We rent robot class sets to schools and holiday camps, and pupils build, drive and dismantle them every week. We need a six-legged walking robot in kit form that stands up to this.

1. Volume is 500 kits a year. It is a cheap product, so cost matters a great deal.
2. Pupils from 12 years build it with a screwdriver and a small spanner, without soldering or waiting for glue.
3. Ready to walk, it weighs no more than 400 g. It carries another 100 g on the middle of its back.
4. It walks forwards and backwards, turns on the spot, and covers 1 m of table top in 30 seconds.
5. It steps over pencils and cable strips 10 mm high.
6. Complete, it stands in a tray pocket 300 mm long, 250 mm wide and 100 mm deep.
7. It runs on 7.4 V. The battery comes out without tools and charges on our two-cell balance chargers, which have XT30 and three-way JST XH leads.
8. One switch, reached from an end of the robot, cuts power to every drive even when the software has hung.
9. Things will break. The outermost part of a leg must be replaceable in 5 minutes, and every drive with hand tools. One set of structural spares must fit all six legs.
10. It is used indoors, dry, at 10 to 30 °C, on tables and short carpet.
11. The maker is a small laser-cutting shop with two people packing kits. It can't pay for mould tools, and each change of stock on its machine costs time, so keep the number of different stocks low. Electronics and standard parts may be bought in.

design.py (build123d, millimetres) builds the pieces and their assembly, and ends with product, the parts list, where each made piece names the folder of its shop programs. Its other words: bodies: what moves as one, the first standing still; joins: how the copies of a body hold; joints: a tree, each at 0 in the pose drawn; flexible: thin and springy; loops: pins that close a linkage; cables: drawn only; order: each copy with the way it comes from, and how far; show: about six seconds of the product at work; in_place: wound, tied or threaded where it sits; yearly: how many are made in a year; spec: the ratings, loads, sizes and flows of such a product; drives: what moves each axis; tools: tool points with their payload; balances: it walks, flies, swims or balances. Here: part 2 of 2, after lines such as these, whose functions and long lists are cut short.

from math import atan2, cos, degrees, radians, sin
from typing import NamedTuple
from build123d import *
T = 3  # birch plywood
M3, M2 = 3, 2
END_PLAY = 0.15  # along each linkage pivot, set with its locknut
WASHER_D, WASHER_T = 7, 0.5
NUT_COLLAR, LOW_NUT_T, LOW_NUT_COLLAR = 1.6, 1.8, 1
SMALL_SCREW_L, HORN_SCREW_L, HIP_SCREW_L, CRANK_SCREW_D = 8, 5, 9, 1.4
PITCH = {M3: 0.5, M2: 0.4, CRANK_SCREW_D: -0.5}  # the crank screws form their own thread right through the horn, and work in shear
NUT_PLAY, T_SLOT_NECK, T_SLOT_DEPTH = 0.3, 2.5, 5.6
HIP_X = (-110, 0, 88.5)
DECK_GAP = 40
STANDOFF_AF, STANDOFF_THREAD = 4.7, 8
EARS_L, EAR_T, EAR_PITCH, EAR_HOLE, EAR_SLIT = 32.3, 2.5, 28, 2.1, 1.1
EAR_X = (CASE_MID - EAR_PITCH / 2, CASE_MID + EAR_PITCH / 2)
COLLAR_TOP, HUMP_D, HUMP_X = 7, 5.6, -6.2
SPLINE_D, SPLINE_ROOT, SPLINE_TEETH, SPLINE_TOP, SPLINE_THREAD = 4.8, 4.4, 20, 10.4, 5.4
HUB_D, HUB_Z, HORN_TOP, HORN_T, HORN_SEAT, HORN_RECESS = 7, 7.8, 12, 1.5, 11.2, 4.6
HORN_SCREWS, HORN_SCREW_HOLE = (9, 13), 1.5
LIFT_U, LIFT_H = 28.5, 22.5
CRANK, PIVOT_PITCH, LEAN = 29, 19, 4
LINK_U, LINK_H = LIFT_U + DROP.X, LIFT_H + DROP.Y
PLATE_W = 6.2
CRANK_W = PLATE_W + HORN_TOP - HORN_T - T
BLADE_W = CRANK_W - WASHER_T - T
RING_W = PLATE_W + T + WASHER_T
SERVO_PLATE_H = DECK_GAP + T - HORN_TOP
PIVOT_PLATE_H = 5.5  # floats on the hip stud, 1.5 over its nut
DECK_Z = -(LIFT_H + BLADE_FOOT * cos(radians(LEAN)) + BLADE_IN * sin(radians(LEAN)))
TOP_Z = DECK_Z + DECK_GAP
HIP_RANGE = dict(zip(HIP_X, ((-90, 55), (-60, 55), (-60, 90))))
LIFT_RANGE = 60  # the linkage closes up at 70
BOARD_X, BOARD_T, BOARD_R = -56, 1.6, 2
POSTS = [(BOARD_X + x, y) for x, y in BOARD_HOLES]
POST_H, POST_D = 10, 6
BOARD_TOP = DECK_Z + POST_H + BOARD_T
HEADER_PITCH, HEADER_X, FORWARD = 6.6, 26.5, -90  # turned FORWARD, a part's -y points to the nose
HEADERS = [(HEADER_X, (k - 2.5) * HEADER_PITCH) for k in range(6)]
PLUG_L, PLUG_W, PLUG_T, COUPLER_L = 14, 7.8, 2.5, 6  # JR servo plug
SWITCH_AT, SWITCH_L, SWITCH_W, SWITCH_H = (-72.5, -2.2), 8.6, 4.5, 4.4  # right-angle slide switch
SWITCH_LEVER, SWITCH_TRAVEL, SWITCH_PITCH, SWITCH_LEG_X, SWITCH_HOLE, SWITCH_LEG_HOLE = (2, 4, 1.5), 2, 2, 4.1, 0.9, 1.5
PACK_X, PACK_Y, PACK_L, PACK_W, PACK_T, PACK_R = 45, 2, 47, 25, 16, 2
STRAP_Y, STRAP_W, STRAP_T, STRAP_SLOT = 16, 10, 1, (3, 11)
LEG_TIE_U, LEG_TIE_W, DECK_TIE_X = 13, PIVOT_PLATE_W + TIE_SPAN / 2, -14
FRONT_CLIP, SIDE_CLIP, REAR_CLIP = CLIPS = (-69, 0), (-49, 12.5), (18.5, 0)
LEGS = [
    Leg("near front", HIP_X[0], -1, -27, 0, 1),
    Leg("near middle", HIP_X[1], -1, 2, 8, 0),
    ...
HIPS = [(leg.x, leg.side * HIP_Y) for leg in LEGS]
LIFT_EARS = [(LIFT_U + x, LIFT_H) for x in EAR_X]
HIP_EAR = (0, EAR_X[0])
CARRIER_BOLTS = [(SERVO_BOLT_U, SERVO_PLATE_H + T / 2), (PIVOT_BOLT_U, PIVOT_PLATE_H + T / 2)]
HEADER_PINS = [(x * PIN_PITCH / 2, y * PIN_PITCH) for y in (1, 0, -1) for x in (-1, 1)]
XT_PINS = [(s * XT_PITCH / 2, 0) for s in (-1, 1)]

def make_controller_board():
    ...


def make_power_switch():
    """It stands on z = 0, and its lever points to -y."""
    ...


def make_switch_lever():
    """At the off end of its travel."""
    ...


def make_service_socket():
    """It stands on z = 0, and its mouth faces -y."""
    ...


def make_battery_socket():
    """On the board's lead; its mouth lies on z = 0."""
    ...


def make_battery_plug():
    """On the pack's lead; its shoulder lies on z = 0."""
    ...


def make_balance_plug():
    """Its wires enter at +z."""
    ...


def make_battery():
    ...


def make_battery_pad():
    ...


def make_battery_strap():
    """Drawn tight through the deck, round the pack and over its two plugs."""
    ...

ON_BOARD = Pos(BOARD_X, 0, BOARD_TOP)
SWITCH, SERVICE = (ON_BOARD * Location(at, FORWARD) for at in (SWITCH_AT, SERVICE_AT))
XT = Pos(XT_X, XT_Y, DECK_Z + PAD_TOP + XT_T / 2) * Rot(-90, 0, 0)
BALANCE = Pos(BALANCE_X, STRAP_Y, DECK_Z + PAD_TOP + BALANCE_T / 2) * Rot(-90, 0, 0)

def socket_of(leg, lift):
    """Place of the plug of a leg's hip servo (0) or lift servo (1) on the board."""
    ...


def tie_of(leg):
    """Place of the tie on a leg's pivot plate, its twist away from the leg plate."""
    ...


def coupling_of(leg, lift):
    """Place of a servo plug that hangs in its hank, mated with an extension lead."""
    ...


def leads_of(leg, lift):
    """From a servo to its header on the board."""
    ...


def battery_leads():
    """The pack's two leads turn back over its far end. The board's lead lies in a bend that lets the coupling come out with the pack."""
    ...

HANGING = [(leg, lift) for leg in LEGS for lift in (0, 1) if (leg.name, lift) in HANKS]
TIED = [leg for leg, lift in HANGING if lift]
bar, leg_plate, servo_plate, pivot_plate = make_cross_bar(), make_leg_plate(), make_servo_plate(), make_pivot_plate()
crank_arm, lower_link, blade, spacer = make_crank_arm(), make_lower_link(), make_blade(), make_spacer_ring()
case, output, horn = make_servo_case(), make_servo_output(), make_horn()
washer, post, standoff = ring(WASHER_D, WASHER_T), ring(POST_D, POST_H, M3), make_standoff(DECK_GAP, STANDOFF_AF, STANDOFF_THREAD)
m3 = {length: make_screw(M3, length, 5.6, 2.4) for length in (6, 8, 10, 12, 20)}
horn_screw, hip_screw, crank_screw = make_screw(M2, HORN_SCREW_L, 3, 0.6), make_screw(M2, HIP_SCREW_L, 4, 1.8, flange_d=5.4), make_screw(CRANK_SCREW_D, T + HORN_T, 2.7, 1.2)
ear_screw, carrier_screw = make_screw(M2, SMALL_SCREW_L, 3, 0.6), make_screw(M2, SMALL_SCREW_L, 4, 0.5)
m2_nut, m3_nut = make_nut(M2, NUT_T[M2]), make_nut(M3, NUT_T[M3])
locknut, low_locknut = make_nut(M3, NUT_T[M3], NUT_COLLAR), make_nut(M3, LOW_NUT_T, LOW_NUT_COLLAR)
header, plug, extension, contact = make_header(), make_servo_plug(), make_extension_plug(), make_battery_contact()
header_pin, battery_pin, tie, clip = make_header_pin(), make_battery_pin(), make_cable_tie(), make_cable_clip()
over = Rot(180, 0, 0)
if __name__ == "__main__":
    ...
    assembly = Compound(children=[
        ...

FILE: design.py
        *[Pos(x, y, TOP_Z + 2 * T) * hip_screw for x, y in HIPS],  # Hip screw
        *[leg.hip_servo * case for leg in LEGS],  # Hip servo
        *[leg.upright(0, 0, PLATE_W) * leg_plate for leg in LEGS],  # Leg plate
        *[leg.level(SERVO_PLATE_H) * servo_plate for leg in LEGS],  # Servo plate
        *[leg.level(PIVOT_PLATE_H) * pivot_plate for leg in LEGS],  # Pivot plate
        *[leg.across(u, h, PLATE_W + T) * carrier_screw for u, h in CARRIER_BOLTS for leg in LEGS],  # Carrier screw
        *[leg.across(u, h, PLATE_W - T_SLOT_NECK, -1) * m2_nut for u, h in CARRIER_BOLTS for leg in LEGS],  # Carrier nut
        *[Pos(x, y, DECK_Z - T) * over * m3[12] for x, y in HIPS],  # Hip stud
        *[Pos(x, y, DECK_Z) * locknut for x, y in HIPS],  # Locknut
        *[leg.across(LIFT_U, LIFT_H, PLATE_W) * case for leg in LEGS],  # Lift servo
        *[leg.at(*HIP_EAR, SERVO_PLATE_H + T) * ear_screw for leg in LEGS],  # Ear screw
        *[leg.across(u, h, PLATE_W + T) * ear_screw for u, h in LIFT_EARS for leg in LEGS],  # Ear screw
        *[leg.hip_servo * Pos(EAR_X[0], 0, -EAR_T) * over * Rot(0, 0, 30) * m2_nut for leg in LEGS],  # Ear nut
        *[leg.across(u, h, PLATE_W - EAR_T, -1) * Rot(0, 0, turn) * m2_nut for (u, h), turn in zip(LIFT_EARS, (0, 30)) for leg in LEGS],  # Ear nut
        *[leg.across(LIFT_U, LIFT_H, PLATE_W, turn=leg.lift) * output for leg in LEGS],  # Lift servo output
        *[leg.across(LIFT_U, LIFT_H, PLATE_W, turn=leg.lift) * horn for leg in LEGS],  # Lift horn
        *[leg.across(LIFT_U, LIFT_H, PLATE_W + HORN_SEAT) * horn_screw for leg in LEGS],  # Horn screw
        *[leg.upright(LIFT_U, LIFT_H, CRANK_W, leg.lift) * crank_arm for leg in LEGS],  # Crank arm
        *[leg.across(LIFT_U, LIFT_H, CRANK_W, -1, leg.lift) * Pos(x, 0, 0) * crank_screw for x in HORN_SCREWS for leg in LEGS],  # Crank screw
        *[leg.upright(LINK_U, LINK_H, CRANK_W, leg.lift) * lower_link for leg in LEGS],  # Lower link
        *[leg.upright(*leg.blade_pivot(0), BLADE_W, LEAN) * blade for leg in LEGS],  # Blade
        *[leg.across(LINK_U, LINK_H, CRANK_W + T + END_PLAY) * m3[20] for leg in LEGS],  # Link screw
        *[leg.across(LINK_U, LINK_H, RING_W) * spacer for leg in LEGS],  # Spacer ring
        *[leg.across(LINK_U, LINK_H, w) * washer for w in (PLATE_W + T, RING_W + T, CRANK_W - WASHER_T) for leg in LEGS],  # Washer
        *[leg.across(LINK_U, LINK_H, PLATE_W, -1) * locknut for leg in LEGS],  # Locknut
        *[leg.across(*leg.blade_pivot(k), CRANK_W + T + END_PLAY) * m3[12] for k in (0, 1) for leg in LEGS],  # Blade screw
        *[leg.across(*leg.blade_pivot(k), BLADE_W + T) * washer for k in (0, 1) for leg in LEGS],  # Washer
        *[leg.across(*leg.blade_pivot(k), BLADE_W, -1) * low_locknut for k in (0, 1) for leg in LEGS],  # Blade nut
        Pos(PACK_X, PACK_Y, DECK_Z) * make_battery(),  # Battery-1
        Pos(PACK_X, PACK_Y, DECK_Z + PACK_T) * make_battery_pad(),  # Battery pad-1
        Pos(PACK_X, STRAP_Y, DECK_Z) * make_battery_strap(),  # Battery strap-1
        *[Pos(x, y, DECK_Z) * post for x, y in POSTS],  # Board post
        ON_BOARD * Pos(0, 0, -BOARD_T) * make_controller_board(),  # Controller board-1
        *[Pos(x, y, BOARD_TOP) * m3[6] for x, y in POSTS],  # Board screw
        *[ON_BOARD * Location(at, FORWARD) * header for at in HEADERS],  # Servo header
        *[ON_BOARD * Location(at, FORWARD) * Pos(*pin) * header_pin for at in HEADERS for pin in HEADER_PINS],  # Header pin
        SWITCH * make_power_switch(),  # Power switch-1
        SWITCH * make_switch_lever(),  # Switch lever-1
        SERVICE * make_service_socket(),  # Service socket-1
        XT * make_battery_socket(),  # Battery socket-1
        *[XT * Pos(*pin) * battery_pin for pin in XT_PINS],  # Battery pin
        XT * make_battery_plug(),  # Battery plug-1
        *[XT * Pos(*pin) * contact for pin in XT_PINS],  # Battery contact
        BALANCE * make_balance_plug(),  # Balance plug-1
        *[place * tie for place in (*map(tie_of, TIED), Pos(DECK_TIE_X, 0, DECK_Z))],  # Cable tie
        *[Pos(x, y, TOP_Z) * clip for x, y in CLIPS],  # Cable clip
        *[socket_of(leg, lift) * plug for lift in (0, 1) for leg in LEGS],  # Servo plug
        *[coupling_of(leg, lift) * plug for leg, lift in HANGING],  # Hanging plug
        *[coupling_of(leg, lift) * extension for leg, lift in HANGING],  # Extension plug
    ])


def of(piece, n, *rounds):
    """The copies of a piece on leg n (1 to 6); a piece that a leg has several of is numbered round by round."""
    return [f"{piece}-{n + len(LEGS) * k}" for k in rounds or (0,)]


def every(piece, first, last):
    return [f"{piece}-{n}" for n in range(first, last + 1)]


def thread(d, start, end, male=False):
    return {"male": male, "d": d, "pitch": PITCH[d], "from": list(start), "to": list(end)}


def plywood(folder):
    return {"folder": folder, "material": "birch plywood", "finish": "#d8b98c plastic"}  # the wood is left bare


def screw(name, finish, grams, d, length):
    return {"bought": name, "material": "steel", "finish": finish, "grams": grams, "threads": [thread(d, (0, 0, 0), (0, 0, -length), True)]}


def both_ends(length, depth):
    return [thread(M3, (0, 0, 0), (0, 0, depth)), thread(M3, (0, 0, length), (0, 0, length - depth))]


SERVO = "hobby servo micro 9 g SG90, plastic gears, 180 deg, 0.18 N m, 5 V 0.7 A stalled"
servo_case = {"bought": SERVO, "material": "PC", "finish": "#1c4fc4 plastic", "grams": 8.7}  # the case is translucent
servo_output = {"bought": SERVO, "material": "acetal (POM)", "finish": "white plastic", "grams": 0.3, "threads": [thread(M2, (0, 0, SPLINE_TOP), (0, 0, SPLINE_TOP - SPLINE_THREAD))]}
servo_plug = {"bought": "JR servo plug, 3 ways, 2.54 mm pitch, 3 A", "material": "brass contacts in a nylon housing", "finish": "black plastic", "grams": 0.4}
servo_horn = {"bought": "servo horn, single arm, 20-tooth 4.8 mm spline", "material": "PA6", "finish": "white plastic", "grams": 0.2}
SLIDE_SWITCH, XT_MALE, XT_FEMALE = "slide switch SPDT, 8.6 x 4.4, 2 mm travel, lever 4, right angle", "XT30 connector, male, 2 ways, 15 A", "XT30 connector, female, 2 ways, 15 A"

up, down, far = [0, 0, 1], [0, 0, -1], [0, 1, 0]
bodies, joints, loops, drives, joins, leg_steps, stud_steps = {"body": []}, [], [], [], [], [], []
for n, leg in enumerate(LEGS, 1):
    carrier, crank, link, shin = (f"{leg.name} {part}" for part in ("carrier", "crank", "link", "blade"))
    # The three pivot screws and their washers are free to turn in both plates; each is listed with one of them
    bodies[carrier] = [copy for piece in ("Leg plate", "Servo plate", "Pivot plate", "Hip servo", "Lift servo", "Link screw", "Spacer ring") for copy in of(piece, n)]
    bodies[carrier] += of("Ear screw", n, 0, 1, 2) + of("Ear nut", n, 0, 1, 2) + of("Carrier screw", n, 0, 1) + of("Carrier nut", n, 0, 1) + of("Washer", n, 0, 1, 2) + of("Locknut", n, 1)
    bodies[crank] = [copy for piece in ("Crank arm", "Lift horn", "Lift servo output", "Horn screw") for copy in of(piece, n)] + of("Crank screw", n, 0, 1)
    bodies[link] = of("Lower link", n)
    bodies[shin] = of("Blade", n) + of("Blade screw", n, 0, 1) + of("Washer", n, 3, 4) + of("Blade nut", n, 0, 1)

    raising = leg.way(1, 0, 0).cross(Vector(0, 0, 1))  # a positive turn lifts the foot
    joints += [
        {"name": f"{leg.name} hip", "type": "hinge", "on": "body", "moves": carrier, "at": leg.point(0, 0, SERVO_PLATE_H + COLLAR_TOP), "axis": [0, 0, -leg.side], "range": [end - leg.swing for end in HIP_RANGE[leg.x]]},
        {"name": f"{leg.name} lift", "type": "hinge", "on": carrier, "moves": crank, "at": leg.point(LIFT_U, CRANK_W, LIFT_H), "axis": raising, "range": [-LIFT_RANGE - leg.lift, LIFT_RANGE - leg.lift]},
        {"name": f"{leg.name} knee", "type": "hinge", "on": crank, "moves": shin, "at": leg.across(*leg.blade_pivot(0), CRANK_W).position, "axis": raising},
        {"name": f"{leg.name} link pivot", "type": "hinge", "on": carrier, "moves": link, "at": leg.point(LINK_U, CRANK_W, LINK_H), "axis": raising},
    ]
    loops.append({"between": [link, shin], "at": leg.across(*leg.blade_pivot(1), CRANK_W).position, "axis": raising})
    for axis in ("Hip", "Lift"):  # 0.18 N m stalled and half of that for good; 0.1 s for 60 degrees
        drives.append({"joint": f"{leg.name} {axis.lower()}", "by": of(f"{axis} servo", n) + of(f"{axis} servo output", n), "rated": 0.09, "peak": 0.18, "speed": 600, "brake": False})

    tail, nose = leg.way(0, 1, 0), leg.way(0, -1, 0)
    leg_steps.append({"group": f"{leg.name} leg", "steps": [
        {"put": of("Leg plate", n)},
        {"put": of("Pivot plate", n), "from": nose, "travel": 10},
        {"put": of("Carrier nut", n, 1), "from": up, "travel": 6},
        {"put": of("Carrier screw", n, 1), "from": tail, "travel": 10},
        {"put": of("Lift servo", n) + of("Lift servo output", n), "from": nose, "travel": 20},
        {"put": of("Ear screw", n, 1, 2), "from": tail, "travel": 10},
        {"put": of("Ear nut", n, 1, 2), "from": nose, "travel": 20},
        {"group": f"{leg.name} hip drive", "steps": [
            {"put": of("Servo plate", n)},
            {"put": of("Hip servo", n) + of("Hip servo output", n), "from": down, "travel": 20},
            {"put": of("Ear screw", n), "from": up, "travel": 10},
            {"put": of("Ear nut", n), "from": down, "travel": 20}]},
        {"put": [f"@{leg.name} hip drive"], "from": nose, "travel": 30},
        {"put": of("Carrier nut", n), "from": up, "travel": 10},
        {"put": of("Carrier screw", n), "from": tail, "travel": 10},
        {"group": f"{leg.name} crank", "steps": [
            {"put": of("Crank arm", n)},
            {"put": of("Lift horn", n), "from": tail, "travel": 10},
            {"put": of("Crank screw", n, 0, 1), "from": nose, "travel": 10}]},
        {"put": [f"@{leg.name} crank"], "from": tail, "travel": 10},
        {"put": of("Horn screw", n), "from": tail, "travel": 10},
        {"group": f"{leg.name} link", "steps": [
            {"put": of("Lower link", n)},
            {"put": of("Link screw", n), "from": tail, "travel": 25},
            *[{"put": copy, "from": nose, "travel": 25} for copy in (of("Washer", n, 2), of("Washer", n, 1), of("Spacer ring", n), of("Washer", n))]]},
        {"put": [f"@{leg.name} link"], "from": tail, "travel": 20},
        {"put": of("Locknut", n, 1), "from": nose, "travel": 20},
        {"put": of("Washer", n, 3, 4), "from": nose, "travel": 15},
        {"put": of("Blade", n), "from": nose, "travel": 15},
        {"put": of("Blade screw", n, 0, 1), "from": tail, "travel": 15},
        {"put": of("Blade nut", n, 0, 1), "from": nose, "travel": 15},
        {"put": of("Hip horn", n), "from": up, "travel": 10}]})
    leg_steps += [{"put": [f"@{leg.name} leg"], "from": down, "travel": 45}, {"put": of("Hip screw", n), "from": up, "travel": 15}]
    stud_steps += [{"put": of("Locknut", n), "from": leg.way(1, -1, 0).normalized(), "travel": 30}, {"put": of("Hip stud", n), "from": down, "travel": 15}]

bodies["switch lever"] = ["Switch lever-1"]
joints.append({"name": "power", "type": "slide", "on": "body", "moves": "switch lever", "at": (SWITCH * Pos(0, -SWITCH_W / 2, SWITCH_H / 2)).position, "axis": SWITCH.x_axis.direction,
               "range": [0, SWITCH_TRAVEL], "holds_by": ["Power switch-1", "Switch lever-1"]})

joins += [[copy, "Controller board-1", "solder"] for copy in every("Header pin", 1, 36) + ["Power switch-1", "Service socket-1"]]
# The plugs grip their pins with spring contacts and pull off by hand
joins += [[*of("Servo plug", n, k % 2), f"Header pin-{leg.header * len(HEADER_PINS) + k + 1}", "press"] for n, leg in enumerate(LEGS, 1) for k in range(len(HEADER_PINS))]
joins += [[contact, pin, "press"] for contact, pin in zip(every("Battery contact", 1, 2), every("Battery pin", 1, 2))]
for k, (leg, _) in enumerate(HANGING, 1):  # these couplings hang on leads that are tied to their leg, and are listed with it
    bodies[f"{leg.name} carrier"] += [f"Hanging plug-{k}", f"Extension plug-{k}"]
    joins.append([f"Hanging plug-{k}", f"Extension plug-{k}", "snap"])
for k, leg in enumerate(TIED, 1):
    bodies[f"{leg.name} carrier"].append(f"Cable tie-{k}")
    joins.append([f"Cable tie-{k}", *of("Pivot plate", LEGS.index(leg) + 1), "tie"])
joins += [["Cable tie-3", "Bottom deck-1", "tie"], *[[copy, "Top deck-1", "glue"] for copy in every("Cable clip", 1, 3)]]
joins.append(["Battery pad-1", "Battery-1", "glue"])
joins += [["Battery strap-1", copy, "tie"] for copy in ("Battery-1", "Battery plug-1", "Balance plug-1", "Bottom deck-1")]  # closed by hook and loop under the deck

# Tripod gait: three feet swing forward in the air while the other three push back.
# The strokes are centred toward the nose, because the blades lie behind their hip axes.
STRIDE, STEP, SPLAY = 30, 35, dict(zip(HIP_X, (-28, -16, 14)))
TRIPODS = (LEGS[0::2], LEGS[1::2])


def gait(raised, leading, stride=STRIDE):
    """The tripod that is in the air (or None), and the one that stands ahead."""
    move = {}
    for k, tripod in enumerate(TRIPODS):
        for leg in tripod:
            move[f"{leg.name} hip"] = SPLAY[leg.x] + (-stride if k == leading else stride) - leg.swing
            move[f"{leg.name} lift"] = STEP * (k == raised) - leg.lift
    return move


def pace(k):
    return [{"move": gait(k, 1 - k), "seconds": 0.3}, {"move": gait(k, k), "seconds": 0.7}, {"move": gait(None, k), "seconds": 0.3}]


product = {
    "name": "Six-legged servo robot kit",
    "yearly": 500,
    "pieces": {
        "Top deck": plywood("top_deck"),
        "Bottom deck": plywood("bottom_deck"),
        "Cross bar": plywood("cross_bar"),
        "Leg plate": plywood("leg_plate"),
        "Servo plate": plywood("servo_plate"),
        "Pivot plate": plywood("pivot_plate"),
        "Crank arm": plywood("crank_arm"),
        "Lower link": plywood("lower_link"),
        "Blade": plywood("blade"),
        "Spacer ring": plywood("spacer_ring"),
        "Controller board": {"folder": "controller_board", "material": "FR4", "finish": "black plastic"},
        "Hip servo": servo_case,
        "Hip servo output": servo_output,
        "Hip horn": servo_horn,
        "Lift servo": servo_case,
        "Lift servo output": servo_output,
        "Lift horn": servo_horn,
        "Standoff": {"bought": "hexagon standoff M3 x 40, female-female, 4.7 across flats, brass", "material": "brass", "finish": "brass", "grams": 5.5, "threads": both_ends(DECK_GAP, STANDOFF_THREAD)},
        "Board post": {"bought": "aluminium round spacer M3 x 10, threaded, outside 6", "material": "aluminium 6061-T6", "finish": "black anodised", "grams": 0.6, "threads": [thread(M3, (0, 0, 0), (0, 0, POST_H))]},
        "Deck screw": {"bought": "ISO7045 M3x8"},
        "Bar screw": {"bought": "ISO7045 M3x10"},
        "Board screw": {"bought": "ISO7045 M3x6"},
        "Blade screw": {"bought": "ISO7045 M3x12"},
        "Link screw": {"bought": "ISO7045 M3x20"},
        "Hip stud": {"bought": "ISO7045 M3x12"},
        "Horn screw": screw("miniature pan head screw M2 x 5, head 3 x 0.6, cross recess", "zinc steel", 0.13, M2, HORN_SCREW_L),
        "Ear screw": screw("miniature pan head screw M2 x 8, head 3 x 0.6, cross recess", "zinc steel", 0.18, M2, SMALL_SCREW_L),
        "Carrier screw": screw("wafer head screw M2 x 8, head 4 x 0.5, cross recess", "blackened steel", 0.2, M2, SMALL_SCREW_L),
        "Crank screw": screw("thread-forming screw for plastics 1.4 x 4.5, blunt end, cross recess", "zinc steel", 0.08, CRANK_SCREW_D, T + HORN_T),
        "Hip screw": screw("flanged pan head screw M2 x 9, cross recess", "zinc steel", 0.37, M2, HIP_SCREW_L),
        "Bar nut": {"bought": "ISO4032 M3"},
        "Ear nut": {"bought": "ISO4032 M2"},
        "Carrier nut": {"bought": "ISO4032 M2", "finish": "blackened steel"},
        "Locknut": {"bought": "ISO10511 M3"},
        "Blade nut": {"bought": "low nylon-insert locknut M3, 2.8 high", "material": "steel", "finish": "zinc steel", "grams": 0.3, "threads": [thread(M3, (0, 0, 0), (0, 0, LOW_NUT_T + LOW_NUT_COLLAR))]},
        "Washer": {"bought": "NYLON M3", "finish": "black plastic"},
        "Battery": {"bought": "lithium polymer battery pack 2S, two 752540 high-rate cells, 7.4 V 600 mAh 25C, with 10 A protection board and its thermistor, XT30 lead and balance lead",
                    "material": "lithium polymer in shrink sleeve", "finish": "black plastic", "grams": 38},
        "Battery pad": {"bought": "self-adhesive EVA foam pad 47 x 21 x 2", "material": "foam", "finish": "black rubber", "grams": 0.2},
        "Battery strap": {"bought": "hook-and-loop strap 10 x 150", "material": "fabric", "finish": "black fabric", "grams": 0.6, "flexible": True},
        "Cable tie": {"bought": "twist tie 2.5 x 50, flat plastic strip with a thin wire core, reusable", "material": "PVC", "finish": "black plastic", "grams": 0.2, "flexible": True},
        "Cable clip": {"bought": "self-adhesive clip for flat cable, 12 x 10, nylon", "material": "PA66", "finish": "black plastic", "grams": 0.3},
        "Power switch": {"bought": SLIDE_SWITCH, "material": "zinc steel", "finish": "zinc steel", "grams": 0.37},
        "Switch lever": {"bought": SLIDE_SWITCH, "material": "acetal (POM)", "finish": "black plastic", "grams": 0.04},
        "Service socket": {"bought": "JST PH header S5B-PH-K, 5 ways, side entry, 2 A", "material": "brass pins in a nylon housing", "finish": "white plastic", "grams": 0.3},
        "Header pin": {"bought": "pin header 2x3, 2.54 mm pitch, straight, 3 A", "material": "brass, gold flash", "finish": "gold", "grams": 0.04},
        "Servo header": {"bought": "pin header 2x3, 2.54 mm pitch, straight, 3 A", "material": "PBT-GF30", "finish": "black plastic", "grams": 0.12},
        "Battery socket": {"bought": XT_MALE, "material": "PA6", "finish": "black plastic", "grams": 0.3},
        "Battery pin": {"bought": XT_MALE, "material": "brass, gold flash", "finish": "gold", "grams": 0.25},
        "Battery plug": {"bought": XT_FEMALE, "material": "PA6", "finish": "black plastic", "grams": 0.4},
        "Battery contact": {"bought": XT_FEMALE, "material": "brass, gold flash", "finish": "gold", "grams": 0.35},
        "Balance plug": {"bought": "JST XH plug XHP-3, 3 ways, 3 A", "material": "brass contacts in a nylon housing", "finish": "white plastic", "grams": 0.3},
        "Servo plug": servo_plug,
        "Hanging plug": servo_plug,
        "Extension plug": {"bought": "pin plug with latch, of a servo extension lead, 3 ways, 2.54 mm pitch, 3 A", "material": "brass contacts in a nylon housing", "finish": "black plastic", "grams": 0.3},
    },
    "bodies": bodies,
    "joins": joins,
    "joints": joints,
    "loops": loops,
    "drives": drives,
    "balances": True,
    "tools": [{"on": "Top deck-1", "at": [0, 0, TOP_Z + T], "payload_kg": 0.1}],
    # Pack rail, 7.4 V, 7.7 A at most: 15 A cells, 10 A protection board, XT30, 18 AWG pair, 10 A fuse, and a 60 A MOSFET.
    #   The slide switch at the nose carries only the MOSFET's gate current, and cuts every drive and the logic without the controller.
    #   Behind the rail's 0.12 ohm, twelve stalled servos pull a pack at 7.2 V down to 6.3 V; the converters regulate down to 5.8 V.
    #   The pack is charged out of the robot, on a 2S balance charger, by its XT30 and its balance plug.
    # Servo rails, near and far, each 5 V 5 A: a step-down converter with 1000 uF; its six servos draw 4.2 A stalled.
    #   The rails are off until the controller enables them. It reads the pack through a filtered divider; after 2 s under 6.8 V
    #   it sits the robot down, pulls its outputs low and shuts the rails off until the next switch-on.
    # Logic rail, 5 V 0.1 A: a linear regulator of its own, for the controller, the power lamp, the infrared receiver and the service socket (UPDI and serial).
    # Each servo holds its motor, potentiometer and driver, and has no brake. Its 26 AWG lead carries ground (brown), 5 V (red) and the pulse (orange), behind 1k.
    # Headers 1 to 6, each for a hip and a lift servo: near middle, near front, near rear, far rear, far front, far middle.
    "cables": [wire for leg in LEGS for lift in (0, 1) for wire in leads_of(leg, lift)] + battery_leads(),
    # The robot is built on its back. Each leg is screwed to the top deck by itself; the bottom deck follows, and then the hip studs one by one.
    "order": [
        {"put": ["Top deck-1"]},
        {"put": every("Cross bar", 1, 3), "from": up, "travel": 15},
        {"put": every("Bar screw", 1, 6), "from": up, "travel": 15},
        {"put": every("Bar nut", 1, 6), "from": down, "travel": 15},
        {"put": every("Standoff", 1, 5) + every("Cable clip", 1, 3), "from": down, "travel": 15},
        {"put": every("Deck screw", 1, 5), "from": up, "travel": 15},
        *leg_steps,
        {"put": every("Hanging plug", 1, 4), "from": down, "travel": 20},
        *[{"put": [f"Extension plug-{k}"], "from": -coupling_of(*hanging).z_axis.direction, "travel": PLUG_L + 3} for k, hanging in enumerate(HANGING, 1)],
        {"put": every("Cable tie", 1, 2), "in_place": "tied"},
        {"group": "belly", "steps": [
            {"put": ["Bottom deck-1"]},
            {"put": every("Board post", 1, 3), "from": up, "travel": 10},
            {"put": every("Deck screw", 11, 13), "from": down, "travel": 15},
            {"group": "controller", "steps": [
                {"put": ["Controller board-1"]},
                {"put": every("Servo header", 1, 6) + every("Header pin", 1, 36), "from": up, "travel": 10},
                {"put": ["Power switch-1", "Switch lever-1", "Service socket-1"], "from": up, "travel": 10}]},
            {"put": ["@controller"], "from": up, "travel": 15},
            {"put": every("Board screw", 1, 3), "from": up, "travel": 25},
            {"put": ["Cable tie-3"], "in_place": "tied"},
            {"put": every("Servo plug", 1, 6), "from": up, "travel": 20},
            {"put": every("Servo plug", 7, 12), "from": up, "travel": 20}]},
        {"put": ["@belly"], "from": down, "travel": 45},
        {"put": every("Deck screw", 6, 10), "from": down, "travel": 15},
        *stud_steps,
        {"group": "pack", "steps": [{"put": ["Battery-1"]}, {"put": ["Battery pad-1"], "from": up, "travel": 10}]},
        {"put": ["@pack"], "from": far, "travel": 55},
        {"put": ["Battery socket-1"] + every("Battery pin", 1, 2), "from": far, "travel": 35},
        {"put": ["Battery plug-1"] + every("Battery contact", 1, 2), "from": far, "travel": 35},
        {"put": ["Balance plug-1"], "from": far, "travel": 35},
        {"put": ["Battery strap-1"], "in_place": "tied"},
    ],
    "show": [{"move": {"power": SWITCH_TRAVEL}, "seconds": 0.2}, {"move": gait(None, 1), "seconds": 0.5}, *pace(0), *pace(1), *pace(0), *pace(1)],
    "spec": {"grams": 400, "volts": 7.4},
}
